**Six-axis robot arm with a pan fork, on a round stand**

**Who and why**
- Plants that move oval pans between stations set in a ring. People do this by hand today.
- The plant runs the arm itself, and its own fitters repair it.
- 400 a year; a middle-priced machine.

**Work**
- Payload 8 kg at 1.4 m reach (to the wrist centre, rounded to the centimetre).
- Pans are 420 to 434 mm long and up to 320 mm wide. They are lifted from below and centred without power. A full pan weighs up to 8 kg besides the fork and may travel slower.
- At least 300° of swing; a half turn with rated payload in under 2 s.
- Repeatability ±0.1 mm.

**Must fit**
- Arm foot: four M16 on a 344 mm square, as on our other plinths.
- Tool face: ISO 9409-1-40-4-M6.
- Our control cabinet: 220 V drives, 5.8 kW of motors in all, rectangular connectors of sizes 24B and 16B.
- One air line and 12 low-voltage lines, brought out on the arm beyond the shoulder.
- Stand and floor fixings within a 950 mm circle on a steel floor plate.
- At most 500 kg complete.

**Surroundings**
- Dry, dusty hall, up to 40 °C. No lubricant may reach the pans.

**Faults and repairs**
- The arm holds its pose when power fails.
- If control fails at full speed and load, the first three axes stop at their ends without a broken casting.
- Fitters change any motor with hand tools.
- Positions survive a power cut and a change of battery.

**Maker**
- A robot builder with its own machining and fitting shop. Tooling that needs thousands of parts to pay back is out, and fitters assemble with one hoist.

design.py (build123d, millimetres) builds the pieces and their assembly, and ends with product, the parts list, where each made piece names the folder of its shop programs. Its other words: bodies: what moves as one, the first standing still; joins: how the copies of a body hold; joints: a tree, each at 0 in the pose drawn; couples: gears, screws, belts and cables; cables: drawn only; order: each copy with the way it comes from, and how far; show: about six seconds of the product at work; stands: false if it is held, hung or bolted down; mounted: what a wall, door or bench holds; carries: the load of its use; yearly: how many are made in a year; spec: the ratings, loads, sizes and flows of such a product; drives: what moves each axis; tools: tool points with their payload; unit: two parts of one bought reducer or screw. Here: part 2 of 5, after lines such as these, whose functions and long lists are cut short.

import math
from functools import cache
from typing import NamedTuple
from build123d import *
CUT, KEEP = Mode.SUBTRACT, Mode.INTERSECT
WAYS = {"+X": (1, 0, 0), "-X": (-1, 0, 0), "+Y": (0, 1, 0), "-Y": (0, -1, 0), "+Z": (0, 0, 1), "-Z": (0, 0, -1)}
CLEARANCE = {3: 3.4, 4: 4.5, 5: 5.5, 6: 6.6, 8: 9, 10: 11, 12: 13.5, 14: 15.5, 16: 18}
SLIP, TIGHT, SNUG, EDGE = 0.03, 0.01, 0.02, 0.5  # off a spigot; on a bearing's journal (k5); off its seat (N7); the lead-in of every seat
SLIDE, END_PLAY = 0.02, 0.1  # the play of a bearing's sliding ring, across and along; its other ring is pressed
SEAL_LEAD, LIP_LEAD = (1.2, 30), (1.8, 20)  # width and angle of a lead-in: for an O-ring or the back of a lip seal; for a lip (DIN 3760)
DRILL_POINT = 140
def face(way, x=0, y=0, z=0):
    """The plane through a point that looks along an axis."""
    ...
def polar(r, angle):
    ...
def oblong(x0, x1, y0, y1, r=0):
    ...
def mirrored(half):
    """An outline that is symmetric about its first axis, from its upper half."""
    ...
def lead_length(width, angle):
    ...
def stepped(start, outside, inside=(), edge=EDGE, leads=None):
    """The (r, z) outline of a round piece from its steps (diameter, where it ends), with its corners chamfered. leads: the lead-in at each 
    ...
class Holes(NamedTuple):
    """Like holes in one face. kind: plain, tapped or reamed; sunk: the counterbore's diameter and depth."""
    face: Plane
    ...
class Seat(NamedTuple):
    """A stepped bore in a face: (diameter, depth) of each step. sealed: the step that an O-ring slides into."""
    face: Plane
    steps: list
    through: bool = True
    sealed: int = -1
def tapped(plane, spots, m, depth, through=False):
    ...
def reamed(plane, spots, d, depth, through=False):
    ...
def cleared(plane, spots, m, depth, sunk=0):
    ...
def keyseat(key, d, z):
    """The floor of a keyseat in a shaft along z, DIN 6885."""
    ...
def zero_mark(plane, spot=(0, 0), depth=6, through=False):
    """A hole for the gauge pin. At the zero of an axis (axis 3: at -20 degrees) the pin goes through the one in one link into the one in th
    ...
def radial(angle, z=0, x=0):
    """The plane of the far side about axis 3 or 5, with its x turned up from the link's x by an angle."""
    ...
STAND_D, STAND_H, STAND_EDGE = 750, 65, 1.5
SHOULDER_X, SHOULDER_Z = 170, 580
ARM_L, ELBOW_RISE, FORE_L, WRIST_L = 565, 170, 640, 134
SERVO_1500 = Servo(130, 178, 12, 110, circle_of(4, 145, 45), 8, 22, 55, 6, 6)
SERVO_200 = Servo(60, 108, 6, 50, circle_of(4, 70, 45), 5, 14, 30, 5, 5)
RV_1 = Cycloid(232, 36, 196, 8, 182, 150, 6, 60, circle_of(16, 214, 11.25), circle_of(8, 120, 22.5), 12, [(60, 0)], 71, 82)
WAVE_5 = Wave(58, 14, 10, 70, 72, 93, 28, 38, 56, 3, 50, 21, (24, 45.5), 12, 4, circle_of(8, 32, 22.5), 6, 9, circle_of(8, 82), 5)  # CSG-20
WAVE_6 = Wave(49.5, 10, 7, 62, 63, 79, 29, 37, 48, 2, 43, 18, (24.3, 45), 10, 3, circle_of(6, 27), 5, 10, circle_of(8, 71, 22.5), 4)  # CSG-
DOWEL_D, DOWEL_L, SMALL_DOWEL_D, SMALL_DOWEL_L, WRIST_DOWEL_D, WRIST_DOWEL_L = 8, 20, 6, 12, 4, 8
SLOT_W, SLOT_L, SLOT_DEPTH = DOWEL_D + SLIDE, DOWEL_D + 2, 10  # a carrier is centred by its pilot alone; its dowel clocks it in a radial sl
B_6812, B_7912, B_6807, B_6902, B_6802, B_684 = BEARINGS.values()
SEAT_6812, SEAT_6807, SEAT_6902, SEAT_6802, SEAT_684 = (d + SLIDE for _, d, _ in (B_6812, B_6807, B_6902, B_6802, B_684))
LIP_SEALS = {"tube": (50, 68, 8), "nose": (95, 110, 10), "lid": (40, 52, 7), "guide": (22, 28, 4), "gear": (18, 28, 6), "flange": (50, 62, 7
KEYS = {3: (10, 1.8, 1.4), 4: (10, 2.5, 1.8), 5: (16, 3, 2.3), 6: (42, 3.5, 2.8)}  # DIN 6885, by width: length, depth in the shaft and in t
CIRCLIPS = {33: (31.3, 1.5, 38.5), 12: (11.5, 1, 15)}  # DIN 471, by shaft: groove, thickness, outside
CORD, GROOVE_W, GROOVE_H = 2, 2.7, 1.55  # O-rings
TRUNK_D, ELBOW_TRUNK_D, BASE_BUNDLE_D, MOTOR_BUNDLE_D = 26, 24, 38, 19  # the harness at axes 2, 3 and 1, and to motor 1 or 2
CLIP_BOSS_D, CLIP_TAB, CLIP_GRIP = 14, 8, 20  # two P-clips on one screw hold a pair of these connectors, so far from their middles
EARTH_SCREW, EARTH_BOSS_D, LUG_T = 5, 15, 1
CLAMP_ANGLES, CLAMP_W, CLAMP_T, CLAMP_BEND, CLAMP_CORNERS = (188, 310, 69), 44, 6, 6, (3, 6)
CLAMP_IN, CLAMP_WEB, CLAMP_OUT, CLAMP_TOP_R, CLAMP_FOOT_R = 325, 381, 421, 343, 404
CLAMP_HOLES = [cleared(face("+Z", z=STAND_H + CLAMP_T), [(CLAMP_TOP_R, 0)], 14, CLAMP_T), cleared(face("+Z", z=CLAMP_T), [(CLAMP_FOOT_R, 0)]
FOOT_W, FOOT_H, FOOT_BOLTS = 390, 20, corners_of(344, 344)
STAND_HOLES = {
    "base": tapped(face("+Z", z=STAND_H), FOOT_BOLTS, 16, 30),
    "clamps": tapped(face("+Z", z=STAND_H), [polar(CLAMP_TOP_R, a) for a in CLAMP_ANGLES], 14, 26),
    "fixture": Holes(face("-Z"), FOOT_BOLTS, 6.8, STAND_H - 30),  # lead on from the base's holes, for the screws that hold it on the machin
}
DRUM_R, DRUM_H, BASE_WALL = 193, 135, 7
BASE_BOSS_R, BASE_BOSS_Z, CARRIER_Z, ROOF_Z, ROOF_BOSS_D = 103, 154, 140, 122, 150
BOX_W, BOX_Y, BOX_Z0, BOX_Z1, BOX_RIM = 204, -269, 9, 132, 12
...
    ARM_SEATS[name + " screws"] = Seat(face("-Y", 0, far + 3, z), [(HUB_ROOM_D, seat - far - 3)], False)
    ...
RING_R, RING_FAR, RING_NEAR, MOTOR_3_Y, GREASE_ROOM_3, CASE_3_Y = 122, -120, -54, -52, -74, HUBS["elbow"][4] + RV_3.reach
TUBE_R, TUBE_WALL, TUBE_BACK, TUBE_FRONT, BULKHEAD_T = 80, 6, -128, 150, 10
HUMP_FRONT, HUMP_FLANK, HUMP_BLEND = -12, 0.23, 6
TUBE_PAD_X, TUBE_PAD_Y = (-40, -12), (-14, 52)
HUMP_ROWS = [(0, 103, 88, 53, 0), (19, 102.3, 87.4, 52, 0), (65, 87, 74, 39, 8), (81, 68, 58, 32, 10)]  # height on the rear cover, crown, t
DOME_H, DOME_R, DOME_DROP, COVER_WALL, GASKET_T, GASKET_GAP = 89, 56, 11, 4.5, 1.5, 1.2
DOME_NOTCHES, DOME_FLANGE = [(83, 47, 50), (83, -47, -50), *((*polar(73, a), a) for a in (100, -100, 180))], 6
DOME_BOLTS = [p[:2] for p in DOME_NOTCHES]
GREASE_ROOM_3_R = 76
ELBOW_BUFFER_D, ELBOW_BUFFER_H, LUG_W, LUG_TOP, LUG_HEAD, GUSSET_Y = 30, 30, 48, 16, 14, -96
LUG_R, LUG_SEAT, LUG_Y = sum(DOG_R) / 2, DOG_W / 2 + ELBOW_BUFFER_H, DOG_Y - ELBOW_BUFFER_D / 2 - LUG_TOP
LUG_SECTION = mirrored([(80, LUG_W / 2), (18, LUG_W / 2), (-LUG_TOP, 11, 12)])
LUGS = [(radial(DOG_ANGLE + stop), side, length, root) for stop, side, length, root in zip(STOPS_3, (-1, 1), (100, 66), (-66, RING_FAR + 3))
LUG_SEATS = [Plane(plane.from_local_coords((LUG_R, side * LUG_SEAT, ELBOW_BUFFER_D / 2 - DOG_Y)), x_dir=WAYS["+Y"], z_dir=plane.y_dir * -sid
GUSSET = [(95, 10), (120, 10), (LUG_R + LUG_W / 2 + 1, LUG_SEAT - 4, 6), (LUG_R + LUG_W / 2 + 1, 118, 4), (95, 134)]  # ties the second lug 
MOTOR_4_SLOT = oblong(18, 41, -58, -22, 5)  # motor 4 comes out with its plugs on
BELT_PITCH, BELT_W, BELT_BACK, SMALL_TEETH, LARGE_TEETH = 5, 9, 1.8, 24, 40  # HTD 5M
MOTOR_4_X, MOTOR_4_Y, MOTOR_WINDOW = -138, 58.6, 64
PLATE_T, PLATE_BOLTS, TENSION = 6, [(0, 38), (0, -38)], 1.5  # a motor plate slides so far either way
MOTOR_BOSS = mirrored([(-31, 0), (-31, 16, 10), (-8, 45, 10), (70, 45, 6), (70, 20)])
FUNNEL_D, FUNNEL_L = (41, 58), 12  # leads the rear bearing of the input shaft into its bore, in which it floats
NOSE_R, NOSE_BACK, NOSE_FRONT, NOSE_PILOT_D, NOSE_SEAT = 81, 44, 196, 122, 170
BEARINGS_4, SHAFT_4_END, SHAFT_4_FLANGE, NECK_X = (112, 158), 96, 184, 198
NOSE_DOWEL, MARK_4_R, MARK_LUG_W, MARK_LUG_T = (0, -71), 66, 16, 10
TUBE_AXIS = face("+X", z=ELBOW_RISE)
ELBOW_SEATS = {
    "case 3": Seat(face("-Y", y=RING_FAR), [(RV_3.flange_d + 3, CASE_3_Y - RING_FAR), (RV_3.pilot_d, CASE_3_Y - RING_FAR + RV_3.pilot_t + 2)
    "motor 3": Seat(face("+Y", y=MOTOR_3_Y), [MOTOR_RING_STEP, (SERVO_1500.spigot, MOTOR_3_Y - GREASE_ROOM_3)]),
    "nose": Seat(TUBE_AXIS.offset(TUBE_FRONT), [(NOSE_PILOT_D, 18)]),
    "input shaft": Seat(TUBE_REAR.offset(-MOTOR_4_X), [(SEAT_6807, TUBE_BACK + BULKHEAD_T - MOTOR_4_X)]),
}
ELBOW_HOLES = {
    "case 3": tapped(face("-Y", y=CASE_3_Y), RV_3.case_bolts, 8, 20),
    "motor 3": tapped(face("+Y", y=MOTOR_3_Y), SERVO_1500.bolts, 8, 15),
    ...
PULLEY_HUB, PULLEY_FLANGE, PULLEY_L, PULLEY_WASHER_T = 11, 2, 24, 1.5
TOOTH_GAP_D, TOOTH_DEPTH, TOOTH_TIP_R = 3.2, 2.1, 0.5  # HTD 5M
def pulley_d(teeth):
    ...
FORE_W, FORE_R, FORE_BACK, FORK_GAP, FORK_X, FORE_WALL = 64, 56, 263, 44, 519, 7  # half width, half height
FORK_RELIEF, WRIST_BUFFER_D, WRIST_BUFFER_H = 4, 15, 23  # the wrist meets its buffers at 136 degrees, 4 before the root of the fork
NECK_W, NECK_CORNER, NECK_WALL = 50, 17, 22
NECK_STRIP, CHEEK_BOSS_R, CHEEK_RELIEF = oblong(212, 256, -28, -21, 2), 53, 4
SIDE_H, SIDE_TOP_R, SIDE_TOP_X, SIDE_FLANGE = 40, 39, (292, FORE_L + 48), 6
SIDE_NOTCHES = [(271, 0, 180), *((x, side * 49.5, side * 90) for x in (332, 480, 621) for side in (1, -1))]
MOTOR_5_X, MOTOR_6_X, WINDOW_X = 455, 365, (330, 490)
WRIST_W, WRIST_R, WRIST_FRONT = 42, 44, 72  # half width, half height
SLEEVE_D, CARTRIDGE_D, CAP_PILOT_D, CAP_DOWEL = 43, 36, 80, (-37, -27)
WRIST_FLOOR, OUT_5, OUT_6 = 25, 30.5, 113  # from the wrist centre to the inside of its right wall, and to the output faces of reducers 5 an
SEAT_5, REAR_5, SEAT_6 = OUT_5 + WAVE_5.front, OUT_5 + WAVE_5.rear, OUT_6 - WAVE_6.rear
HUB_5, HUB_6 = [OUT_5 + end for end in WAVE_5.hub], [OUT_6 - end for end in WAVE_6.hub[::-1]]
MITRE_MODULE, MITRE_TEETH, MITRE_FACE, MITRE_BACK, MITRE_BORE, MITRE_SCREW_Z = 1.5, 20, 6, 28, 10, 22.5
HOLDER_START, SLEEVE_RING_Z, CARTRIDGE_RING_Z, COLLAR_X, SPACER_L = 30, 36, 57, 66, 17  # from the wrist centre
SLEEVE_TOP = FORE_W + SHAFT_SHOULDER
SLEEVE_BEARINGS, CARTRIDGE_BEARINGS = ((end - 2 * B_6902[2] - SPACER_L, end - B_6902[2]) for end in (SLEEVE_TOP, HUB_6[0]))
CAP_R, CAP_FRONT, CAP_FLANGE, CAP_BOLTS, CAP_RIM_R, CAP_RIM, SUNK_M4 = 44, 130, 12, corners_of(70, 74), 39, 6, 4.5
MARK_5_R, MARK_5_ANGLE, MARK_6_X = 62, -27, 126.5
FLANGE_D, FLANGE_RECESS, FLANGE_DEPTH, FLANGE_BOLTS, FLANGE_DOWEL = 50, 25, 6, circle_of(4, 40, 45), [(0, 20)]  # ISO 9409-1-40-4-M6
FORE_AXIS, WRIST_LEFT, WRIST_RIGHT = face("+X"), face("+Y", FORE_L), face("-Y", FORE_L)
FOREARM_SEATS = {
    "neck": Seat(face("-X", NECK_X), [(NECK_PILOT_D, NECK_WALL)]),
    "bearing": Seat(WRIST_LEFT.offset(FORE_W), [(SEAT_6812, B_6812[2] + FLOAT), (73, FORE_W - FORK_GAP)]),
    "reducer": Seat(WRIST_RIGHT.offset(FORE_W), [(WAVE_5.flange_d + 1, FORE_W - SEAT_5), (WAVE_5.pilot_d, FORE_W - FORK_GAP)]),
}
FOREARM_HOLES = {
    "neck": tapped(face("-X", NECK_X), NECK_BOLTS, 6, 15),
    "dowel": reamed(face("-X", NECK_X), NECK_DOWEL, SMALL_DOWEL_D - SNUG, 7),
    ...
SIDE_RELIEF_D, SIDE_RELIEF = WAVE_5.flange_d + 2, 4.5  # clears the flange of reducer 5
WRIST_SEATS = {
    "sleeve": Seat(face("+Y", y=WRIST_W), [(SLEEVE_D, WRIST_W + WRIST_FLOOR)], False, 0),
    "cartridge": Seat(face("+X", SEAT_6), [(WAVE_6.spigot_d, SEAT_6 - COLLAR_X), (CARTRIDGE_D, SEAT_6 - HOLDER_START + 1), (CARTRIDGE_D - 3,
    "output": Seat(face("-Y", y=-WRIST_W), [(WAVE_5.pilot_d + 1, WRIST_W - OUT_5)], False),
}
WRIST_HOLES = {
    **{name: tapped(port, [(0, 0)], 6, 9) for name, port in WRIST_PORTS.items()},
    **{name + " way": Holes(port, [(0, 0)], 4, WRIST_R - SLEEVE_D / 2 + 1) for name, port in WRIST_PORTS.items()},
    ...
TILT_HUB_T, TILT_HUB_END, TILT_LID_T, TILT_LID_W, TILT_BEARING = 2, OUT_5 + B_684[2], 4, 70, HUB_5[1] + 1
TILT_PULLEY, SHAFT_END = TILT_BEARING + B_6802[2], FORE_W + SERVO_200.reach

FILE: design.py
TILT_LID = stepped(REAR_5, [(WAVE_5.flange_d - 1, REAR_5 + TILT_LID_T), (62, HUB_5[1]), (31, TILT_PULLEY + 1.3)],
                   [(WAVE_5.spigot_d, REAR_5 + WAVE_5.spigot_t + 0.3), (45, REAR_5 + WAVE_5.spigot_t + 1.5), (SEAT_6802, TILT_PULLEY + END_PLAY), (21.5, TILT_PULLEY + 1.3)], 0.3)
TILT_LID_HOLES = cleared(face("-Z", z=REAR_5), [p for p in WAVE_5.case_bolts if abs(p[1]) < TILT_LID_W / 2], WAVE_5.case_screw, TILT_LID_T)
JOURNAL_684 = B_684[0] + TIGHT / 2
TILT_SHAFT = stepped(OUT_5, [(JOURNAL_684, TILT_HUB_END), (5.5, TILT_HUB_END + 2), (8, HUB_5[0] - 3), (WAVE_5.bore - SLIDE, HUB_5[1]), (17.5, TILT_BEARING), (B_6802[0] + TIGHT, TILT_PULLEY - 0.5), (WAVE_5.bore - SLIDE, SHAFT_END)], edge=0.2)
TILT_KEYS = [(WAVE_5.key, keyseat(WAVE_5.key, WAVE_5.bore, z)) for z in (sum(HUB_5) / 2, (TILT_PULLEY + SHAFT_END) / 2)]
CLIP_GROOVE_5 = HUB_5[0] - CIRCLIPS[WAVE_5.bore][1] - END_PLAY, HUB_5[0]
SHORT_PULLEY_L = SLEEVE_TOP + PULLEY_L - TILT_PULLEY
SHORT_PULLEY = stepped(0, [(17.5, PULLEY_FLANGE), (pulley_d(SMALL_TEETH), SHORT_PULLEY_L)], [(WAVE_5.bore, SHORT_PULLEY_L)], 0.3)

# Axis 6: the belt turns the gear shaft in the sleeve, and the mitre gears the spindle in the cartridge, which carries the wave generator
SLEEVE_BORES, CARTRIDGE_BORES = ([(SEAT_6902, inner + B_6902[2]), (25, outer - END_PLAY), (SEAT_6902, outer + B_6902[2])] for inner, outer in (SLEEVE_BEARINGS, CARTRIDGE_BEARINGS))
SLEEVE = stepped(HOLDER_START, [(SLEEVE_D - SLIP, WRIST_W), (B_6812[0] + TIGHT, FORE_W), (66, SLEEVE_TOP)], SLEEVE_BORES)
SLEEVE_HOLES = cleared(face("+Z", z=SLEEVE_TOP), WRIST_HOLES["sleeve"].spots, 4, SLEEVE_TOP - WRIST_W)
CARTRIDGE_END = SEAT_6 - WAVE_6.spigot_t  # the collar is ground to suit, so that the spigot of reducer 6 nips it by 0.02 at most as the flange seats
CARTRIDGE = stepped(HOLDER_START, [(CARTRIDGE_D - SLIP, COLLAR_X), (WAVE_6.spigot_d - 0.4, CARTRIDGE_END)], [*CARTRIDGE_BORES, (30, CARTRIDGE_END - 2), (40, CARTRIDGE_END)])
SPACER = stepped(0, [(18.5, SPACER_L)], [(B_6902[0] + 0.1, SPACER_L)], 0.3)  # carries the end screw's pull past the balls
SPINDLE_END, END_WASHER_T = HUB_6[1] - 0.7, 1.6
GEAR_SHAFT, SPINDLE = (stepped(13, [(MITRE_BORE - SLIDE, MITRE_BACK), (LIP_SEALS["gear"][0], inner), (B_6902[0] + TIGHT, outer + B_6902[2] - 0.5), (seat - SLIDE, end)], edge=0.3, leads={(LIP_SEALS["gear"][0], MITRE_BACK): SEAL_LEAD})
                       for (inner, outer), seat, end in ((SLEEVE_BEARINGS, SERVO_200.shaft, SHAFT_END), (CARTRIDGE_BEARINGS, WAVE_6.bore, SPINDLE_END)))
SHAFT_END_HOLE, SPINDLE_HOLE = tapped(face("+Z", z=SHAFT_END), [(0, 0)], 5, 9), tapped(face("+Z", z=SPINDLE_END), [(0, 0)], 4, 9)
MITRE_KEY = 3, keyseat(3, MITRE_BORE, MITRE_BACK - 8)
GEAR_KEYS, SPINDLE_KEYS = ([MITRE_KEY, (key, keyseat(key, d, z))] for key, d, z in ((SERVO_200.key, SERVO_200.shaft, SLEEVE_TOP + 10), (WAVE_6.key, WAVE_6.bore, HUB_6[0] + 6.5)))
CAP_SEAT = Seat(face("-Z", z=WRIST_FRONT), [(CAP_PILOT_D, 17), (WAVE_6.pilot_d + 3, OUT_6 + 1 - WRIST_FRONT), (LIP_SEALS["flange"][1], OUT_6 + 9 - WRIST_FRONT), (FLANGE_D + 2, CAP_FRONT - WRIST_FRONT)])
CAP_HOLES = {
    "wrist": cleared(face("+Z", z=WRIST_FRONT + CAP_FLANGE), CAP_BOLTS, 4, CAP_FLANGE, SUNK_M4),
    "dowel": reamed(face("-Z", *CAP_DOWEL, WRIST_FRONT), [(0, 0)], WRIST_DOWEL_D, 4.5),
    "vent": tapped(face("+Y", 0, WRIST_R, WRIST_FRONT + 7), [(0, 0)], 4, WRIST_R - CAP_PILOT_D / 2 + 0.5, True),  # for the leak test; a screw and a copper ring close it
    "mark": zero_mark(face("-X", -CAP_RIM_R, 0, MARK_6_X), depth=CAP_RIM_R - FLANGE_D / 2, through=True),
}
VENT_RING_T = 1

# The reducer's screws and the tool's would run into each other, so a hub lies between. Its six M5 hold 93 N m by friction, the flange's six M4 84
FLANGE_BACK, HUB_BOSS_D, HUB_SUNK, FLANGE_SCREWS = WRIST_L - 11, 16, (9, 5.5), [polar(20, angle) for angle in (18, 162, 198, 258, 282, 342)]
OUTPUT_HUB = stepped(OUT_6 - 3, [(WAVE_6.centre_d - SLIDE, OUT_6), (LIP_SEALS["flange"][0], FLANGE_BACK), (HUB_BOSS_D - SLIDE, FLANGE_BACK + 4)], leads={(LIP_SEALS["flange"][0], OUT_6): SEAL_LEAD})
OUTPUT_HUB_HOLES = {
    "output": cleared(face("+Z", z=FLANGE_BACK), WAVE_6.output_bolts, WAVE_6.output_screw, FLANGE_BACK - OUT_6)._replace(sunk=HUB_SUNK),
    "flange": tapped(face("+Z", z=FLANGE_BACK), FLANGE_SCREWS, 4, FLANGE_BACK - OUT_6, True),
    "grease": tapped(face("+Z", z=FLANGE_BACK + 4), [(0, 0)], 6, 8),
    "grease way": Holes(face("+Z", z=FLANGE_BACK + 4), [(0, 0)], 4, FLANGE_BACK - OUT_6 + 7),
}
TOOL_FLANGE = stepped(FLANGE_BACK, [(FLANGE_D - SLIDE, WRIST_L)], [(HUB_BOSS_D, WRIST_L - FLANGE_DEPTH), (FLANGE_RECESS, WRIST_L)])
FLANGE_MARK = zero_mark(face("-X", -FLANGE_D / 2, 0, MARK_6_X), depth=5)
FLANGE_HOLES = {
    "tool": tapped(face("+Z", z=WRIST_L), FLANGE_BOLTS, 6, WRIST_L - FLANGE_BACK, True),
    "dowel": reamed(face("+Z", z=WRIST_L), FLANGE_DOWEL, SMALL_DOWEL_D, WRIST_L - FLANGE_BACK, True),
    "hub": cleared(face("+Z", z=WRIST_L), FLANGE_SCREWS, 4, WRIST_L - FLANGE_BACK)._replace(sunk=(7.5, SUNK_M4)),
}
FORK_T, FORK_Z, FORK_BAR, FORK_HALF, FORK_L, PRONG_W, PRONG_POINT = 20, -57, 25, 229, 252, 22, 8
NEST_X, NEST_DEPTH = (160, 222), 13  # the bevels take the two ends of an oval pan, 420 to 434 by 320 at most, with 3 in hand at each, and centre it along its length
FORK_PLATE = [(-24, 27, 4), (-85, FORK_Z + 8), (-85, FORK_Z), (85, FORK_Z), (85, FORK_Z + 8), (24, 27, 4)]
FORK_BOLTS = (-35, 35)
FORK_PLATE_SEAT = Seat(face("-Z"), [(FLANGE_D, 2)], False)
FORK_PLATE_HOLES = {
    "flange": cleared(face("+Z", z=FORK_BAR), FLANGE_BOLTS, 6, FORK_BAR, 7),
    "dowel": reamed(face("-Z", z=2), [(x, -y) for x, y in FLANGE_DOWEL], SMALL_DOWEL_D - SNUG, 7),
    "fork": tapped(face("-Y", y=FORK_Z), [(x, FORK_BAR / 2) for x in FORK_BOLTS], 8, 16),
}
FORK_HOLES = {
    "plate": cleared(face("-Z"), [(FORK_BAR / 2, y) for y in FORK_BOLTS], 8, FORK_T, 9),
    "clamping": cleared(face("-Z"), [(FORK_BAR / 2, y) for y in (-80, 80)], 6, FORK_T),
    "spare": Holes(face("-X", z=FORK_T / 2), [(y, 0) for y in (-62, 0, 62)], 9, FORK_BAR, sunk=(15, 9)),
}

# ---------------------------------------------------------------- features


def outline(points, plane=Plane.XY):
    """A sketch of a polygon; a point's third number rounds that corner."""
    with BuildSketch(plane) as sketch:
        Polygon(*[p[:2] for p in points], align=None)
        for r in sorted({p[2] for p in points if len(p) > 2 and p[2]}):
            fillet([v for v in sketch.vertices() if any(p[2:] == (r,) and math.dist(p[:2], (v.X, v.Y)) < 1e-6 for p in points)], r)
    return sketch.sketch


def discs(d, spots=((0, 0),), plane=Plane.XY):
    with BuildSketch(plane) as sketch:
        with Locations(*spots):
            Circle(d / 2)
    return sketch.sketch


def stadium(x0, x1, r, plane=Plane.XY):
    with BuildSketch(plane) as sketch:
        with Locations(((x0 + x1) / 2, 0)):
            SlotOverall(x1 - x0, 2 * r)
    return sketch.sketch


def prism(points, a, b, plane=Plane.XY, mode=Mode.ADD):
    """Extrudes an outline from a to b along the plane's normal."""
    extrude(outline(points, plane.offset(a)), b - a, dir=plane.z_dir, mode=mode)


def across(points, y0, y1, mode=Mode.ADD):
    """Extrudes an outline in x and z from y0 to y1."""
    prism(points, -y0, -y1, Plane.XZ, mode)


def rod(d, a, b, plane=Plane.XY, spots=((0, 0),), mode=Mode.ADD):
    extrude(discs(d, spots, plane.offset(a)), b - a, dir=plane.z_dir, mode=mode)


def turned(points, plane=Plane.XY, mode=Mode.ADD):
    """Revolves an outline of (r, z) about the plane's normal."""
    revolve(outline(points, Plane(plane.origin, x_dir=plane.x_dir, z_dir=-plane.y_dir)), Axis(plane.origin, plane.z_dir), mode=mode)


def bored(*seats, stock=0):
    """Cuts stepped seats, each step with a lead-in. With stock: as they are cast."""
    for seat in seats:
        points, top, edge = [(0, stock)], 0, 0 if stock else EDGE
        for k, (d, depth) in enumerate(seat.steps):
            r, open_end = d / 2 - stock, seat.through and k + 1 == len(seat.steps)
            width, angle = SEAL_LEAD if edge and k == seat.sealed else (edge, 45)
            points += [(r + width, top + stock)] + [(r, top - lead_length(width, angle))] * (edge > 0) + [(r, -depth - stock if open_end else stock - depth)]
            top = -depth
        turned([*points, (0, points[-1][1])], seat.face, CUT)


def drilled(*patterns):
    """Cuts patterns of holes; a blind one ends in the drill's point."""
    for h in patterns:
        top = [(h.sunk[0] / 2, 0), (h.sunk[0] / 2, -h.sunk[1]), (h.d / 2, -h.sunk[1])] if h.sunk[0] else [(h.d / 2, 0)]
        point = h.drill / 2 / math.tan(math.radians(DRILL_POINT / 2))
        end = [(0, -h.depth)] if h.through else [(h.drill / 2, -h.depth), (h.drill / 2, -h.drill_depth)] * (h.kind != "plain") + [(0, -h.drill_depth - point)]
        with BuildPart() as hole:
            turned([(0, 0), *top, (h.d / 2, -h.depth), *end])
        with Locations(*[h.face.location * Pos(*p) for p in h.spots]):
            add(hole.part, mode=CUT)


def slotted(*mouths):
    """Cuts slots for dowels."""
    for mouth in mouths:
        extrude(stadium(-SLOT_L / 2, SLOT_L / 2, SLOT_W / 2, mouth), SLOT_DEPTH, dir=-mouth.z_dir, mode=CUT)


def rim_in(part, plane):
    """The outer edges of the largest face that lies in a plane."""
    return part.faces().filter_by(plane).filter_by(lambda f: plane.contains(f.center(), 1e-3)).sort_by(SortBy.AREA)[-1].outer_wire().edges()


def keyway_depth(bore, key):
    """From the axis to the floor of a hub's keyway, DIN 6885."""
    return bore / 2 + KEYS[key][2]


def keyway(bore, key, z0, z1):
    prism(oblong(0, keyway_depth(bore, key), -key / 2, key / 2), z0, z1, mode=CUT)


def key_outline(width, plane=Plane.XY, less=0):
    with BuildSketch(plane) as sketch:
        SlotOverall(KEYS[width][0] - less, width - less, rotation=90)
    return sketch.sketch


def ring_root(d):
    """The floor of the groove in a spigot whose O-ring seals a bore of that diameter."""
    return d - 1.5 * CORD


def ring_groove(d, z):
    turned(oblong(ring_root(d) / 2, d / 2 + 1, z - GROOVE_W / 2, z + GROOVE_W / 2), mode=CUT)


def clip_groove(shaft, z0, z1):
    turned(oblong(CIRCLIPS[shaft][0] / 2, shaft, z0, z1), mode=CUT)


def half_tooth(module, teeth, r, backlash):
    """Half the angle, in degrees, that an involute tooth of 20 degrees takes up at a radius."""
    involute = lambda a: math.tan(a) - a
    pitch_r, angle = module * teeth / 2, math.radians(20)
    at_r = math.acos(min(1, pitch_r * math.cos(angle) / r))
    return math.degrees((math.pi * module / 2 - backlash) / (2 * pitch_r) + involute(angle) - involute(at_r))


def tooth_gaps(teeth, plane):
    """A sketch of all the gaps of a spur gear, with a tooth on +x."""
    pitch_r, step = MODULE * teeth / 2, 360 / teeth
    flank = [(r, step / 2 - half_tooth(MODULE, teeth, r, BACKLASH)) for r in (max(pitch_r - 0.9 * MODULE, pitch_r * 0.94), pitch_r + 0.1 * MODULE, pitch_r + 1.1 * MODULE)]
    with BuildSketch() as gap:
        with BuildLine():
            for side in (1, -1):
                ThreePointArc(*[polar(r, side * a) for r, a in flank])
            ThreePointArc(polar(*flank[0]), (pitch_r - 1.25 * MODULE, 0), polar(flank[0][0], -flank[0][1]))
            Line(polar(*flank[2]), polar(flank[2][0], -flank[2][1]))
        make_face()
    with BuildSketch(plane) as gaps:
        with PolarLocations(0, teeth, step / 2):
            add(gap.sketch)
    return gaps.sketch


def groove_centres(teeth):
    """The centres of a pulley groove's root and of the tip radius that runs from it into the rim."""
    root, tip = pulley_d(teeth) / 2 - TOOTH_DEPTH + TOOTH_GAP_D / 2, pulley_d(teeth) / 2 - TOOTH_TIP_R
    x = (root ** 2 + tip ** 2 - (TOOTH_GAP_D / 2 + TOOTH_TIP_R) ** 2) / (2 * root)
    return Vector(root, 0), Vector(x, math.sqrt(tip ** 2 - x ** 2))


def belt_grooves(teeth, plane):
    """A sketch of the round grooves of a toothed pulley; the teeth's tips are rounded for the roots of the belt's."""
    r = pulley_d(teeth) / 2
    centre, tip = groove_centres(teeth)
    flank, mouth = centre + (tip - centre).normalized() * TOOTH_GAP_D / 2, tip.normalized() * r
    with BuildSketch() as groove:
        with BuildLine():
            RadiusArc((r - TOOTH_DEPTH, 0), flank, TOOTH_GAP_D / 2)
            RadiusArc(flank, mouth, -TOOTH_TIP_R)
            Polyline(mouth, (r + 1, mouth.Y), (r + 1, 0))
            mirror(about=Plane.XZ)
        make_face()
    with BuildSketch(plane) as grooves:
        with PolarLocations(0, teeth):
            add(groove.sketch)
    return grooves.sketch


def hump(plane, row=HUMP_ROWS[0], inset=0):
    """A sketch of the bulge on the elbow tube that holds motor 4."""
    crown, y, z = (v - inset for v in row[1:4])
    with BuildSketch(plane) as sketch:
        with BuildLine():
            ThreePointArc((y, z), (crown, 0), (y, -z))
            Polyline((y, -z), (20, -z - HUMP_FLANK * (y - 20)), (20, z + HUMP_FLANK * (y - 20)), (y, z))
        make_face()
        fillet(sketch.vertices().group_by(Axis.X)[-1], 6 - inset / 2)
    return sketch.sketch


def octagon(half, corner):
    return mirrored([(half, half - corner, 6), (half - corner, half, 6), (corner - half, half, 6), (-half, half - corner, 6)])


def arm_section(z, inset=0):
    """A sketch of the lower arm's section at a height."""
    a, b = next((a, b) for a, b in zip(ARM_ROWS, ARM_ROWS[1:]) if z <= b[0])
    half, near, far = (p + (q - p) * (z - a[0]) / (b[0] - a[0]) for p, q in zip(a[1:], b[1:]))
    return outline(oblong(inset - half, half - inset, far + inset, near - inset, min(ARM_EDGE, (near - far) / 3)), Plane.XY.offset(z))

# ---------------------------------------------------------------- castings; stock is what the foundry leaves on the machined faces


def base_body(stock=0):
    with BuildPart() as base:
        turned([(0, 1), (DRUM_R + 1, 1), (DRUM_R - 1.5, DRUM_H, 13), (BASE_BOSS_R + 1, DRUM_H + 11, 4), (BASE_BOSS_R, BASE_BOSS_Z + stock), (0, BASE_BOSS_Z + stock)])
        across(oblong(-BOX_W / 2, BOX_W / 2, BOX_Z0, BOX_Z1, 3), BOX_Y - stock, -140)
        fillet(base.edges(Select.NEW), 6)
        with BuildPart() as foot:
            prism(oblong(-FOOT_W / 2, FOOT_W / 2, -FOOT_W / 2, FOOT_W / 2, 12), -stock, FOOT_H)
            fillet(foot.edges().group_by(Axis.Z)[-1], 3)
            prism(FOOT_PAD, -stock, FOOT_H - 1)
        with BuildPart():
            turned([(0, FOOT_H - 1), (DRUM_R + FOOT_BLEND + 2, FOOT_H - 1), (DRUM_R + FOOT_BLEND + 2, FOOT_H - 0.1), (DRUM_R + 0.5, FOOT_H + 0.1, FOOT_BLEND), (DRUM_R, FOOT_H + FOOT_BLEND + 2), (0, FOOT_H + FOOT_BLEND + 2)])
            prism(oblong(3.5 - FOOT_W / 2, FOOT_W / 2 - 3.5, 3.5 - FOOT_W / 2, FOOT_W / 2 - 3.5), 0, DRUM_H, mode=KEEP)
        prism(STOP_SEAT, DRUM_H - 8, STOP_Z + stock)
        rod(16, DRUM_H - 8, STOP_Z + stock, spots=[(0, MARK_1_R)])
        prism(BOX_PAD, BOX_Z1 - 1, BOX_Z1 + 2)
        prism(oblong(-BATTERY_W / 2, BATTERY_W / 2, -BATTERY_H / 2, BATTERY_H / 2, 6), -BATTERY_DEPTH, stock, BATTERY)
        with BuildPart(mode=CUT):
            inside, roof, earth = DRUM_R - BASE_WALL, DRUM_H - BASE_WALL, BASE_HOLES["earth"].face
            turned([(0, -10), (inside, -10), (inside - 2, roof, 10), (BASE_BOSS_R + 2, roof + 9, 6), (BASE_BOSS_R - 6, roof + 3, 6), (ROOF_BOSS_D / 2 + 5, roof + 3, 4), (ROOF_BOSS_D / 2 + 4, ROOF_Z - stock), (0, ROOF_Z - stock)])
            across(oblong(BOX_RIM - BOX_W / 2, BOX_W / 2 - BOX_RIM, BOX_Z0 + BOX_RIM, BOX_Z1 - BOX_RIM, 6), BOX_Y - 10, -130)
            across(oblong(BASE_WALL - BOX_W / 2, BOX_W / 2 - BASE_WALL, FOOT_H + 3, BOX_Z1 - BASE_WALL, 6), BOX_Y + 16, -130)
            # the ring and the ribs that carry the arm's tilting moment to the foot
            turned([(RIB_RING_R, DRUM_H + 5), (RIB_RING_R, RIB_Z, 3), (RIB_RING_R + RIB_T, RIB_Z, 3), (RIB_RING_R + RIB_T, DRUM_H + 5)], mode=CUT)
            for angle in RIB_ANGLES:
                rib = [(RIB_RING_R + 2, DRUM_H + 5), (RIB_RING_R + 2, RIB_Z + 4), (inside - 16, RIB_Z + 4, 20), (inside - 4, FOOT_H), (DRUM_R, FOOT_H), (DRUM_R, DRUM_H + 5)]
                prism(rib, -RIB_T / 2, RIB_T / 2, Plane.XZ.rotated((0, 0, angle)), CUT)
            with BuildPart(mode=CUT):
                prism([(TIE_Y + 12, DRUM_H + 8), (TIE_Y + 12, TIE_Z - 7, 4), (TIE_Y - 13, TIE_Z - 7, 4), (TIE_Y - 13, RIB_Z + 16, 8), (CROSS_RIB_Y, RIB_Z + 16), (CROSS_RIB_Y, DRUM_H + 8)], -RIB_T / 2, RIB_T / 2, Plane.YZ)
                prism(oblong(TIE_Y - 7, TIE_Y + 7, TIE_Z, TIE_Z + 8, 2), -RIB_T, RIB_T, Plane.YZ, CUT)
            prism(oblong(-BATTERY_W / 2, BATTERY_W / 2, -BATTERY_H / 2, BATTERY_H / 2, 6), -BATTERY_DEPTH, 0, BATTERY, CUT)
            prism(oblong(-22, 9, -9, 9, 4), -19, -5, earth, CUT)
            rod(EARTH_BOSS_D, -6, stock, earth, mode=CUT)
            rod(DRAIN_BOSS, -DRAIN_BOSS, 0, DRAIN, mode=CUT)
            prism(oblong(-STOP_W / 2 - 3, STOP_W / 2 + 3, STOP_Y0, STOP_Y1 + 3, 8), ROOF_Z - 2, DRUM_H + 5, mode=CUT)
            prism(oblong(-DRUM_R, DRUM_R, CROSS_RIB_Y - RIB_T / 2, CROSS_RIB_Y + RIB_T / 2), RIB_Z + 14, DRUM_H + 5, mode=CUT)
        prism(oblong(BATTERY_RIM - BATTERY_W / 2, BATTERY_W / 2 - BATTERY_RIM, BATTERY_RIM - BATTERY_H / 2, BATTERY_H / 2 - BATTERY_RIM, 6), -BATTERY_DEPTH - 1, 5, BATTERY, CUT)
        bored(BASE_SEAT, stock=stock)
    return base.part


def turret_body(stock=0):
    wall, disc_back = TURRET_WALL, SHOULDER_X - DISC_R
    with BuildPart() as turret:
        # the two cheeks and the wall that joins them at the front
        across([(-175, SKIRT_TOP - 5), (175, SKIRT_TOP - 5), (175, CHEEK_TOP), *((x, z, 12 * (z < CHEEK_TOP and x > -100)) for x, z in CHEEK_BACK)], -CHEEK_Y, CHEEK_Y)
        with BuildPart(mode=KEEP) as plan:
            rod(2 * SKIRT_R, SKIRT_Z, CHEEK_TOP + 5)
            across(oblong(-200, 200, SKIRT_Z, CHEEK_TOP + 5), -CHEEK_Y, CHEEK_Y, KEEP)
            fillet([e for e in plan.edges().filter_by(Axis.Z) if e.center().X < -100 and e.center().Y], 30)
        across([*CHEEK_NOSE, (60, 445)], -CHEEK_Y, CHEEK_Y)
        fillet([e for e in turret.edges(Select.NEW) if e.center().Z < 400 and e.length > 200], 10)
        rod(2 * CRADLE_R, -CHEEK_Y - 1, CHEEK_Y + 1, SHOULDER_NEAR, mode=CUT)
        fillet([e for e in turret.edges().filter_by(Axis.Y) if e.center().X > CHEEK_NOSE[2][0]], 4)
        fillet([e for e in turret.edges() if abs(e.center().Y) > CHEEK_Y - 0.01 and e.bounding_box().min.Z > 320 and e.bounding_box().size.X > 1], 3)
        rod(2 * TROUGH_R, TROUGH_Y, CHEEK_IN, SHOULDER_NEAR, mode=CUT)
        turned([(0, SKIRT_Z), (SKIRT_R, SKIRT_Z, 2), (SKIRT_R, SKIRT_TOP, 4), (CHEEK_Y + 14, DECK_Z - 2, 20), (CHEEK_Y - 2, DECK_Z + 8), (0, DECK_Z + 8)])
        with BuildPart(mode=CUT):
            rod(2 * (SKIRT_R - wall), DECK_Z, CHEEK_TOP + 5)
            across([(x - 4, z + 8) for x, z in CHEEK_NOSE[:2]] + [(60, 445)], -CHEEK_IN, CHEEK_IN)
            rod(2 * (CRADLE_R + wall), -CHEEK_Y, CHEEK_Y, SHOULDER_NEAR, mode=CUT)
            rod(2 * (TROUGH_R + wall), TROUGH_Y - wall, CHEEK_Y, SHOULDER_NEAR, mode=CUT)
            across(oblong(-200, 0, DECK_Z, CHEEK_TOP + 5), -CHEEK_IN, CHEEK_IN)
            across(oblong(-10, 84, 425, CHEEK_TOP + 5), DISC_FAR + 6, CHEEK_IN)
            across(oblong(-200, 300, DECK_Z, CHEEK_TOP + 5), -CHEEK_IN, CHEEK_IN, KEEP)
            across(CHEEK_POCKET, wall - CHEEK_Y, CHEEK_Y - wall)
        # shoulder disc, its neck, the zero-mark lug and the shelf of the buffer
        turned([(0, DISC_NEAR), (90, DISC_NEAR, 12), (DISC_R, -19, 9), (DISC_R, DISC_FAR, 2), (0, DISC_FAR)], SHOULDER_NEAR)
        with BuildPart():
            across([(0, SHELF_Z), (0, 400), (215, 400), (246, 434), (252, SHELF_Z)], DISC_FAR + 6, -26)
            across([(0, SHELF_Z), (70, SHELF_Z, 4), (70, SHELF_Z - 18, 4), (0, SHELF_Z - 18)], -CHEEK_IN - 4, DISC_FAR + 6)
            across([(0, SHELF_Z), (70, SHELF_Z, 4), (70, 440), (0, 440)], 3 - CHEEK_Y, -CHEEK_IN - 4)
            rod(2 * (CRADLE_R + wall), -CHEEK_Y, 0, SHOULDER_NEAR, mode=KEEP)
        across([(disc_back + 2, SHOULDER_Z - 4), (disc_back - 12, SHELF_Z), (110, SHELF_Z)], DISC_FAR + 1, DISC_FAR + 13)
        across([(SHOULDER_X + x, SHOULDER_Z + z, r) for x, z, r in ((-24, 125, 0), (24, 125, 0), (22, 151, 5), (-22, 151, 5))], DISC_FAR + 0.5, DISC_FAR + 12)
        fillet([e for e in turret.edges(Select.NEW) if e.center().Y > DISC_FAR + 4], 3)
        # the seat of the front buffer, and the eyes for the cable ties
        prism([(0, 14, 3), (0, -13, 2), (17, -14), (49, 12)], -26, 36, Plane(FRONT_STOP.origin, x_dir=-FRONT_STOP.z_dir, z_dir=WAYS["+Y"]))
        for eye in TIE_EYES:
            side, slot = Plane(eye.origin, x_dir=eye.y_dir, z_dir=eye.x_dir), MOTOR_BUNDLE_D / 2 + EYE_GAP
            with BuildPart():
                prism([(-13, slot - 7, 4), (13, slot - 7, 4), (16, slot + 15), (-16, slot + 15)], -RIB_T / 2, RIB_T / 2, side)
                prism(oblong(-7, 7, slot, slot + 8, 2), -RIB_T, RIB_T, side, CUT)
        # under the deck: skirt, ribs and the gear case; the boss of the stop pin, and the zero-mark lug
        with BuildPart(mode=CUT):
            turned([(RV_1.flange_d / 2 - 1, SKIRT_Z - 5), (SKIRT_R - wall, SKIRT_Z - 5), (SKIRT_R - wall, SKIRT_TOP - wall, 6), (RV_1.flange_d / 2 - 7, DECK_Z - wall, 6), (RV_1.flange_d / 2 - 7, 232, 6), (RV_1.flange_d / 2 - 1, 226, 6)])
            rod(PINION_ROOM_D + 2 * wall, PINION_ROOM_Z - wall, DECK_Z, spots=[(MOTOR_1_X, 0)], mode=CUT)
            prism(oblong(-SKIRT_R, MOTOR_1_X, -12, 12), SKIRT_TOP - 22, DECK_Z, mode=CUT)
            prism(oblong(100, SKIRT_R, -PIN_BOSS_W / 2, PIN_BOSS_W / 2), PIN_BOSS_Z, DECK_Z, mode=CUT)
            for angle in (60, 120, 240, 300):
                prism(oblong(100, SKIRT_R, -3.5, 3.5), SKIRT_Z + 12, DECK_Z, Plane.XY.rotated((0, 0, angle)), CUT)
        rod(RV_1.flange_d - 2, CASE_1_Z - stock, SKIRT_Z + 2)
        prism(oblong(SKIRT_R - 6, MARK_1_R + 9, -8, 8, 5), MARK_1_Z, SKIRT_Z + 10)
        prism(oblong(MOTOR_1_X - LEDGE_W / 2, MOTOR_1_X + LEDGE_W / 2, -LEDGE_W / 2, LEDGE_W / 2, 9), MOTOR_1_Z - LEDGE_T, MOTOR_1_Z + stock)
        for side in (1, -1):  # the blends from the ledge to the skirt
            turned([(0, SKIRT_TOP - 8), (9, SKIRT_TOP - 8, 5), (9, MOTOR_1_Z - 3, 2), (0, MOTOR_1_Z - 3)], face("+Z", -154, side * (LEDGE_W / 2 - 3)))
        rod(88, DECK_Z - 2, TUBE_BOSS_Z)
        rod(CLIP_BOSS_D, -12, 0, TURRET_HOLES["connectors"].face, TURRET_HOLES["connectors"].spots)
        with BuildPart(mode=CUT):
            turned([(48, CASE_1_Z + 10), (GEAR_ROOM_D / 2, CASE_1_Z + 10), (GEAR_ROOM_D / 2, GEAR_ROOM_Z, 6), (50, GEAR_ROOM_Z, 5), (48, GEAR_JOURNAL_Z - stock), (0, GEAR_JOURNAL_Z - stock), (0, CASE_1_Z + 10)])
            rod(PINION_ROOM_D, PINION_ROOM_Z, MOTOR_1_Z, spots=[(MOTOR_1_X, 0)])
            rod(20, GEAR_ROOM_Z - 5, DECK_Z, spots=[(MOTOR_1_X + x, y) for x, y in SERVO_1500.bolts if x > 0], mode=CUT)  # keeps the motor's screws out of the grease
        bored(TURRET_SEATS["case 1"], TURRET_SEATS["centre gear"], TURRET_SEATS["motor 1"], stock=stock)
        # the seats of motor 2 and reducer 2
        prism(RECESS, MOTOR_2_Y + stock, DISC_NEAR + 5, SHOULDER_NEAR, CUT)
        bored(TURRET_SEATS["motor 2"], TURRET_SEATS["case 2"], stock=stock)
        turned([(0, -GREASE_ROOM_2), (GREASE_ROOM_2_R, -GREASE_ROOM_2, 4), (GREASE_ROOM_2_R, -CASE_2_Y), (0, -CASE_2_Y)], SHOULDER_FAR, CUT)
        rod(HARNESS_HOLE_D, CHEEK_IN, CHEEK_Y + 1, Plane.XZ, [HARNESS_HOLE], CUT)
    return turret.part


def lower_arm_body(stock=0):
    with BuildPart() as arm:
        loft([arm_section(row[0]) for row in ARM_ROWS], ruled=True)
        for z, r, near, far, *_ in HUBS.values():
            turned([(0, near), (r, near), (r, far, 5), (0, far)], face("+Y", z=z))
            fillet([e for e in arm.edges(Select.NEW) if e.length > 100 and e.center().Y > -150], 4)
            if stock:
                rod(2 * r, near, near + stock, face("+Y", z=z))
        prism(oblong(8 - PAD_W / 2, PAD_W / 2 - 8, ARM_ROWS[1][2] - 6, -100, 4), 90, PAD_Z0 + 4)  # the web between the hub and the block
        loft([outline(oblong(-PAD_W / 2 - g, PAD_W / 2 + g, PAD_Z0 - g / 2, PAD_Z1 + g / 2, 3 + g / 2), Plane.XZ.offset(-y)) for y, g in ((PAD_Y, 0), (ARM_ROWS[1][2] + 8, 3), (ARM_ROWS[1][2] - 8, 14))], ruled=True)
        prism(HATCH_PAD, -6, stock, HATCH)
        prism(oblong(*DOG_R, -DOG_W / 2, DOG_W / 2, 3), -DOG_Y, -ARM_ROWS[2][2] + 4, radial(DOG_ANGLE, ARM_L))
        fillet(arm.edges(Select.NEW), 4)
        with BuildPart(mode=CUT):
            loft([arm_section(z, ARM_WALL) for z in (ARM_ROOM[0], *(row[0] for row in ARM_ROWS[1:4]), ARM_ROOM[1])], ruled=True)
            rod(2 * HUB_WALL_R, 0, 300, Plane.XZ, [(0, 0), (0, ARM_L)], CUT)
            for r in DOG_R:  # the ribs that carry a blow on the block to the flanks
                across(oblong(-100, 100, ARM_L - r - RIB_T / 2, ARM_L - r + RIB_T / 2), DOG_RIB_Y, DOG_Y, CUT)
        across(oblong(9 - PAD_W / 2, PAD_W / 2 - 9, PAD_Z0 + 10, PAD_Z1 - 7, 5), -145, PAD_Y - 10, CUT)
        prism(oblong(HATCH_RIM - HATCH_W / 2, HATCH_W / 2 - HATCH_RIM, -GROMMET_Y, GROMMET_Y, 14), -ARM_WALL - 5, -ARM_WALL, HATCH, CUT)  # keeps the wall even under the cover's seat
        for spot, d in ARM_WINDOWS:
            rod(d, -20, 10, HATCH, [spot], CUT)
        extrude(stadium(-10, 32, 10, ARM_EARTH.offset(stock)), 12, mode=CUT)
        rod(EARTH_BOSS_D, -18, stock, ARM_EARTH)
        rod(CLIP_BOSS_D, -8, 0, ARM_HOLES["connectors"].face, ARM_HOLES["connectors"].spots)
        for name in HUBS:
            rod(HUB_COVER_D + 2, stock, 80, ARM_SEATS[name + " screws"].face, mode=CUT)
            outlet = ARM_HOLES[name + " grease"]
            for start, end in ((0, 10), (-outlet.depth, -outlet.depth - 10)):
                rod(HUB_RELIEF_D, start, end, outlet.face, mode=CUT)
        bored(*ARM_SEATS.values(), stock=stock)
    return arm.part


def elbow_body(stock=0):
    inner = TUBE_R - TUBE_WALL
    with BuildPart() as elbow:
        # the ring round reducer 3, with its corner boss and zero-mark lug
        turned([(0, RING_NEAR), (100, RING_NEAR), (103, MOTOR_3_Y - 6), (RING_R, MOTOR_3_Y - 9, 5), (RING_R, RING_FAR, 3), (0, RING_FAR)], face("+Y"))
        across(oblong(-LEDGE_W / 2 + 2, LEDGE_W / 2 - 2, -LEDGE_W / 2 + 2, LEDGE_W / 2 - 2, 15), RING_NEAR - 1, MOTOR_3_Y + stock)
        across([(-60, -60), (-119, -22), (-106, -82, 6), (-80, -90), (-72, -84)], RING_FAR + 1, MOTOR_3_Y - 11)
        across([(-12, -110), (-16, -138, 4), (-46, -138, 4), (-54, -100)], RING_FAR + 1, -90)
        fillet([e for e in elbow.edges(Select.NEW) if e.center().Y > RING_FAR + 5], 3)
        # the pedestal, and the tube with its hump
        with BuildPart():
            across([(-104, 40), (-111, 81, 3), (-91, 100, 2), (-104, 110, 3), (-104, 230), (104, 230), (104, 40)], RING_FAR + 2, 0)
            prism([(RING_FAR + 2, 40), (RING_FAR + 2, 134, 10), (-56, ELBOW_RISE + 46), (-15, ELBOW_RISE - 52), (MOTOR_3_Y - 7, 104), (MOTOR_3_Y - 7, 40)], -120, 120, Plane.YZ, KEEP)
        with BuildPart() as tube:
            extrude(hump(TUBE_AXIS.offset(TUBE_BACK - stock)), HUMP_FRONT - TUBE_BACK + stock)
            fillet(tube.edges().group_by(Axis.X)[-1], 4)
            rod(2 * TUBE_R, TUBE_BACK - stock, TUBE_FRONT + stock, TUBE_AXIS)
            fillet([e for e in tube.edges(Select.NEW) if e.center().X > TUBE_BACK + 1], HUMP_BLEND)
        fillet([e for e in elbow.edges(Select.NEW) if e.center().Z > 130], 8)
        prism(GUSSET, -GUSSET_Y, -RING_FAR - 1, LUGS[1][0])
        for (plane, side, length, root), seat in zip(LUGS, LUG_SEATS):
            with BuildPart():
                prism(LUG_SECTION, -length, 0, seat)
                wedge = [(LUG_SEAT, -root), (LUG_SEAT, 1 - LUG_Y), (LUG_SEAT + LUG_HEAD, 1 - LUG_Y), (LUG_SEAT + length, -root)]
                prism(wedge, 0, 2 * side * LUG_R, Plane((0, 0, 0), x_dir=plane.y_dir * side, z_dir=plane.x_dir * side), KEEP)
        prism(MOTOR_BOSS, MOTOR_4_X - stock, TUBE_BACK + 1, TUBE_AXIS)
        prism(oblong(*TUBE_PAD_X, *TUBE_PAD_Y, 6), ELBOW_RISE + 40, ELBOW_RISE + TUBE_R + 1)
        across([(100, ELBOW_RISE + 70), (138, ELBOW_RISE + 70), (139, ELBOW_RISE + 117, 3), (124, ELBOW_RISE + 111, 3), (100, ELBOW_RISE + 92)], -14, -2)
        fillet(elbow.edges(Select.NEW), 3)
        with BuildPart(mode=CUT):
            back = TUBE_BACK + BULKHEAD_T
            turned([(0, back), (inner, back, 4), (inner, TUBE_FRONT - 42, 8), (NOSE_PILOT_D / 2 + 3, TUBE_FRONT - 26, 4), (NOSE_PILOT_D / 2 + 3, TUBE_FRONT - 18), (0, TUBE_FRONT - 18)], TUBE_AXIS)
            extrude(hump(TUBE_AXIS.offset(back), inset=TUBE_WALL), HUMP_FRONT - TUBE_WALL - back)
            prism(oblong(TUBE_PAD_X[0] + TUBE_WALL, TUBE_PAD_X[1] - TUBE_WALL - 1, 0, TUBE_PAD_Y[1] - TUBE_WALL, 3), ELBOW_RISE + 40, ELBOW_RISE + TUBE_R + 1 - TUBE_WALL)  # keeps the wall even under the pad
            prism([(RING_FAR + 10, 108, 4), (-68, 108, 8), (-44, 120), (-40, ELBOW_RISE - 27), (-64, ELBOW_RISE + 20), (RING_FAR + 10, 131)], -86, 62, Plane.YZ)
            prism(mirrored([(MOTOR_4_Y + MOTOR_WINDOW / 2 + TENSION, MOTOR_WINDOW / 2, 10), (MOTOR_4_Y - MOTOR_WINDOW / 2, MOTOR_WINDOW / 2, 5)]), MOTOR_4_X - 10, back + 1, TUBE_AXIS)
            turned([(0, back - FUNNEL_L), (FUNNEL_D[0] / 2, back - FUNNEL_L), (FUNNEL_D[1] / 2, back + 1), (0, back + 1)], TUBE_AXIS)
            prism(oblong(LUG_R - LUG_W / 2, LUG_R - LUG_W / 2 + RIB_T, 0, -LUG_SEAT - 60), -GUSSET_Y - 8, -RING_FAR, LUGS[0][0], CUT)  # the rib under the first lug
            prism(MOTOR_4_SLOT, MOTOR_4_X - 10, back + 1, TUBE_AXIS)
            rod(15, back - 1, back + 8, TUBE_AXIS, DOME_BOLTS, CUT)
        rod(18, 0, 9, ELBOW_HOLES["vents"].face, ELBOW_HOLES["vents"].spots, CUT)
        bored(*ELBOW_SEATS.values(), stock=stock)
        turned([(0, -GREASE_ROOM_3), (GREASE_ROOM_3_R, -GREASE_ROOM_3, 3), (GREASE_ROOM_3_R, -CASE_3_Y), (0, -CASE_3_Y)], face("-Y"), CUT)
    return elbow.part


def dome_section(z, inset, row=None):
    """A sketch of the rear cover's section: a circle that shrinks and drops, with the hump of a row blended in."""
    share = z / DOME_H
    with BuildSketch(Plane((0, DOME_DROP * share, z))) as sketch:
        Circle(TUBE_R + (DOME_R - TUBE_R) * share - inset)
        if row:
            add(hump(Plane((0, row[4] - DOME_DROP * share, 0)), row, inset))
            fillet(sketch.vertices().group_by(Axis.X)[0], HUMP_BLEND + inset)
    return sketch.sketch


def dome_shape(inset):
    """The rear cover's outside, or its inside, standing on its rim."""
    heights = [max(row[0] - inset, 0) for row in HUMP_ROWS]
    with BuildPart() as shape:
        loft([dome_section(heights[-1] - 1, inset + 0.3), dome_section(DOME_H - inset, inset)], ruled=True)
        fillet(shape.edges().group_by(Axis.Z)[-1], 6 - inset)
        loft([dome_section(z, inset, row) for z, row in zip(heights, HUMP_ROWS)], ruled=True)
    return shape.part


def cover_outside(shape, bolts, flange, stock=0):
    """A cast cover's outside, with a notch that opens outward for each screw: (x, y, the angle of the notch)."""
    with BuildPart() as outside:
        add(shape(0))
        if stock:
            extrude(outside.faces().sort_by(Axis.Z)[0], stock)
        for x, y, angle in bolts:
            seat = Plane((x, y, flange), x_dir=(*polar(1, angle), 0), z_dir=WAYS["+Z"])
            loft([stadium(-r, 25, r, seat.offset(z)) for z, r in ((0, 4.5), (DOME_H, 7.5))], mode=CUT)
    return outside.part


def cover_room(shape, bolts, stock=0):
    with BuildPart() as room:
        add(shape(COVER_WALL))
        if stock:
            extrude(room.faces().sort_by(Axis.Z)[0], stock)
        with Locations(*[(x, y, -stock) for x, y, _ in bolts]):
            Cone(9.5, 13.5, 100, align=(Align.CENTER, Align.CENTER, Align.MIN), mode=CUT)
    return room.part


def dome_body():
    return cover_outside(dome_shape, DOME_NOTCHES, DOME_FLANGE) - cover_room(dome_shape, DOME_NOTCHES)


def side_shape(inset):
    with BuildPart() as shape:
        loft([stadium(FORE_BACK + 1.3 * inset, FORE_L + FORE_R - inset, FORE_R - inset), stadium(SIDE_TOP_X[0] + 0.5 * inset, SIDE_TOP_X[1] - 0.8 * inset, SIDE_TOP_R - 0.6 * inset, Plane.XY.offset(SIDE_H - 0.9 * inset))], ruled=True)
        fillet(shape.edges().group_by(Axis.Z)[-1], 3)
    return shape.part


def side_cover_body():
    with BuildPart() as cover:
        add(cover_outside(side_shape, SIDE_NOTCHES, SIDE_FLANGE))
        add(cover_room(side_shape, SIDE_NOTCHES), mode=CUT)
        rod(SIDE_RELIEF_D, 0, SIDE_RELIEF, spots=[(FORE_L, 0)], mode=CUT)
    return cover.part

def forearm_body(stock=0):
    room_y, room_z, room_back, room_front = FORE_W - FORE_WALL - 1, FORE_R - FORE_WALL + 1, FORE_BACK + 26, FORK_X - FORE_WALL
    with BuildPart() as forearm:
        extrude(stadium(FORE_BACK, FORE_L + FORE_R, FORE_R, Plane.XZ), FORE_W + stock, both=True)
        prism(octagon(NECK_W, NECK_CORNER), NECK_X - stock, FORE_BACK + 50, FORE_AXIS)
        fillet(forearm.edges(Select.NEW), 10)
        prism(oblong(FORK_X, FORE_L + 100, -FORK_GAP, FORK_GAP, 5), -100, 100, mode=CUT)
        with BuildPart(mode=CUT):  # leaves a ring standing round reducer 5
            prism(oblong(FORK_X, FORE_L + 100, -FORK_GAP - CHEEK_RELIEF, 0, 5), -100, 100)
            rod(2 * CHEEK_BOSS_R, 0, FORE_W, WRIST_RIGHT, mode=CUT)
        across(NECK_STRIP, NECK_W - 1, NECK_W + 3)
        prism(oblong(-MARK_LUG_W / 2, MARK_LUG_W / 2, -MARK_4_R - MARK_LUG_W / 2, 8 - NECK_W, 6), NECK_X - stock, NECK_X + MARK_LUG_T, FORE_AXIS)
        prism(oblong(FORE_R - 12, MARK_5_R + MARK_LUG_W / 2, -MARK_LUG_W / 2, MARK_LUG_W / 2, 6), FORK_GAP, FORK_GAP + MARK_LUG_T, radial(MARK_5_ANGLE, x=FORE_L))
        for side in (1, -1):
            across([(FORK_X - 2 * FORK_RELIEF, side * (FORE_R + FORK_RELIEF)), (FORK_X + 6, side * (FORE_R + FORK_RELIEF)), (FORK_X + 6, side * (FORE_R - FORK_RELIEF)), (FORK_X, side * (FORE_R - FORK_RELIEF))], -FORK_GAP, FORK_GAP, CUT)
        with BuildPart(mode=CUT):
            prism(mirrored([(room_y, room_z - 7, 2), (room_y - 12, room_z - 7), (room_y - 12, room_z, 3), (12 - room_y, room_z, 3), (12 - room_y, room_z - 7), (-room_y, room_z - 7, 2)]), room_back + 22, room_front, FORE_AXIS)
            loft([outline(octagon(half, corner), FORE_AXIS.offset(x)) for x, half, corner in ((NECK_X + NECK_WALL, 40, 16), (room_back, 42, 15), (room_back + 24, 42.5, 6))], ruled=True)
            across(oblong(*WINDOW_X, -MOTOR_WINDOW / 2, MOTOR_WINDOW / 2, 4), -80, 80)
            rod(16, room_front - 7, room_front + 1, FORE_AXIS, FOREARM_HOLES["buffers"].spots, CUT)
        bored(*FOREARM_SEATS.values(), stock=stock)
    return forearm.part


def wrist_body(stock=0):
    with BuildPart() as wrist:
        extrude(stadium(-WRIST_R, SEAT_6 + WRIST_R + 9, WRIST_R, Plane.XZ), WRIST_W, both=True)
        prism(oblong(-WRIST_W, WRIST_W, -WRIST_R - 0.01, WRIST_R + 0.01, 5), -60, WRIST_FRONT + stock, FORE_AXIS, KEEP)
        if stock:
            extrude(wrist.faces().filter_by(Plane.XZ), stock)
        rod(CAP_PILOT_D - SLIP + 2 * stock, WRIST_FRONT, SEAT_6 + stock, FORE_AXIS)
        for side in (1, -1):
            prism(oblong(14, WRIST_FRONT - 8, -26, 26, 8), side * (WRIST_R - 2), side * (WRIST_R + 1), mode=CUT)
        bored(*WRIST_SEATS.values(), stock=stock)
    return wrist.part


# ---------------------------------------------------------------- pieces that the shop makes


def make_stand_plate():
    with BuildPart() as plate:
        rod(STAND_D, 0, STAND_H)
        chamfer(plate.edges().filter_by(GeomType.CIRCLE), STAND_EDGE)
        drilled(*STAND_HOLES.values())
    return plate.part


def make_clamp():
    r, t = CLAMP_BEND, CLAMP_T
    with BuildPart() as clamp:
        across([(CLAMP_IN, STAND_H), (CLAMP_WEB, STAND_H, r), (CLAMP_WEB, 0, r + t), (CLAMP_OUT, 0), (CLAMP_OUT, t), (CLAMP_WEB + t, t, r), (CLAMP_WEB + t, STAND_H + t, r + t), (CLAMP_IN, STAND_H + t)], -CLAMP_W / 2, CLAMP_W / 2)
        for end, r in zip((0, -1), CLAMP_CORNERS):
            fillet(clamp.edges().filter_by(Axis.Z).group_by(Axis.X)[end], r)
        drilled(*CLAMP_HOLES)
    return clamp.part


def make_base():
    with BuildPart() as base:
        add(base_body())
        chamfer(rim_in(base, face("+Z", z=STOP_Z)), EDGE)
        slotted(BASE_SLOT, STOP_SLOT)
        drilled(*BASE_HOLES.values())
    return base.part


def make_panel():
    with BuildPart() as panel:
        prism(oblong(-BOX_W / 2, BOX_W / 2, BOX_Z0, BOX_Z1, 3), 0, PANEL_T)
        for x, z, length in CONNECTORS.values():  # the cut-outs of Han 24B and 16B
            prism(oblong(x - length / 2 + 4, x + length / 2 - 4, z - 17.5, z + 17.5, 3), 0, PANEL_T, mode=CUT)
        rod(SOCKET_HOLE, 0, PANEL_T, spots=[USER_SOCKET], mode=CUT)
        rod(AIR_HOLE, 0, PANEL_T, spots=[AIR_FITTING], mode=CUT)
        drilled(*PANEL_HOLES.values())
    return panel.part


def make_stop_block():
    with BuildPart() as block:
        across([(-STOP_W / 2, 0), (STOP_W / 2, 0), (STOP_W / 2, STOP_H, 6), (-STOP_W / 2, STOP_H, 6)], STOP_Y0, STOP_Y1)
        for side in (1, -1):
            prism(oblong(side * STEM_W / 2, side * STOP_W, STEM_Y, STOP_Y1 + 2 * STEM_R, STEM_R), STEM_Z, STOP_H, mode=CUT)
        drilled(*STOP_HOLES.values())
    return block.part


def make_stop_cushion():
    half_l, half_h = (CUSHION_Y[1] - CUSHION_Y[0]) / 2, (STOP_H - STEM_Z) / 2 - 1
    with BuildPart() as cushion:
        prism(oblong(-half_l, half_l, -half_h, half_h, 2), 0, CUSHION_T)
    return cushion.part


def make_stop_pin():
    with BuildPart() as pin:
        turned(STOP_PIN)
        turned(oblong(STOP_PIN_GROOVE[0] / 2, STOP_PIN_D, *STOP_PIN_GROOVE[1:]), mode=CUT)
    return pin.part


BATTERY_COVER_HOLES = cleared(face("+Z", z=COVER_T), BATTERY_BOLTS, 4, COVER_T), Holes(face("+Z", z=COVER_T), BOARD_BOLTS, STANDOFF_D, COVER_T)


def make_battery_cover():
    with BuildPart() as cover:
        prism(oblong(-BATTERY_W / 2, BATTERY_W / 2, -BATTERY_H / 2, BATTERY_H / 2, 6), 0, COVER_T)
        drilled(*BATTERY_COVER_HOLES)
    return cover.part


def make_battery_board():
    with BuildPart() as board:
        prism(oblong(-BOARD_W / 2, BOARD_W / 2, -BOARD_L / 2, BOARD_L / 2), 0, BOARD_T)
        rod(3.2, 0, BOARD_T, spots=BOARD_BOLTS, mode=CUT)
        rod(2.64, 0, BOARD_T, spots=CELL_RIVETS, mode=CUT)
    return board.part


def round_piece(profile, *holes):
    with BuildPart() as piece:
        turned(profile)
        drilled(*holes)
    return piece.part


def sealed_piece(profile, d, z, *holes):
    """A round piece with an O-ring's groove in its spigot."""
    with BuildPart() as piece:
        turned(profile)
        ring_groove(d, z)
        drilled(*holes)
    return piece.part


def make_cable_tube():
    return round_piece(CABLE_TUBE)


def root_rounded(profile, height):
    """A gear's outline with a radius where its hub meets its face."""
    root = min(p for p in profile if p[1] == height)
    return [(*p, QUENCH_R * (p == root)) for p in profile]


def make_centre_gear():
    with BuildPart() as gear:
        turned(root_rounded(CENTRE_GEAR, GEAR_FACE[0]))
        drilled(*GEAR_HOLES)
        extrude(tooth_gaps(GEAR_TEETH, Plane.XY.offset(GEAR_FACE[0])), GEAR_FACE[1] - GEAR_FACE[0], dir=WAYS["+Z"], mode=CUT)
    return gear.part


def make_pinion():
    with BuildPart() as pinion:
        turned(root_rounded(PINION, PINION_L - PINION_FACE))
        keyway(SERVO_1500.shaft, SERVO_1500.key, 0, PINION_L)
        extrude(tooth_gaps(PINION_TEETH, Plane.XY.offset(PINION_L - PINION_FACE)), PINION_FACE, dir=WAYS["+Z"], mode=CUT)
    return pinion.part


def plain_washer(d, bore, t):
    with BuildPart() as washer:
        rod(d, 0, t)
        rod(bore, 0, t, mode=CUT)
    return washer.part


def make_pinion_washer():
    return plain_washer(PINION_WASHER_D, CLEARANCE[SERVO_1500.end_screw], PINION_WASHER_T)


def make_turret():
    with BuildPart() as turret:
        add(turret_body())
        drilled(*TURRET_HOLES.values())
    return turret.part
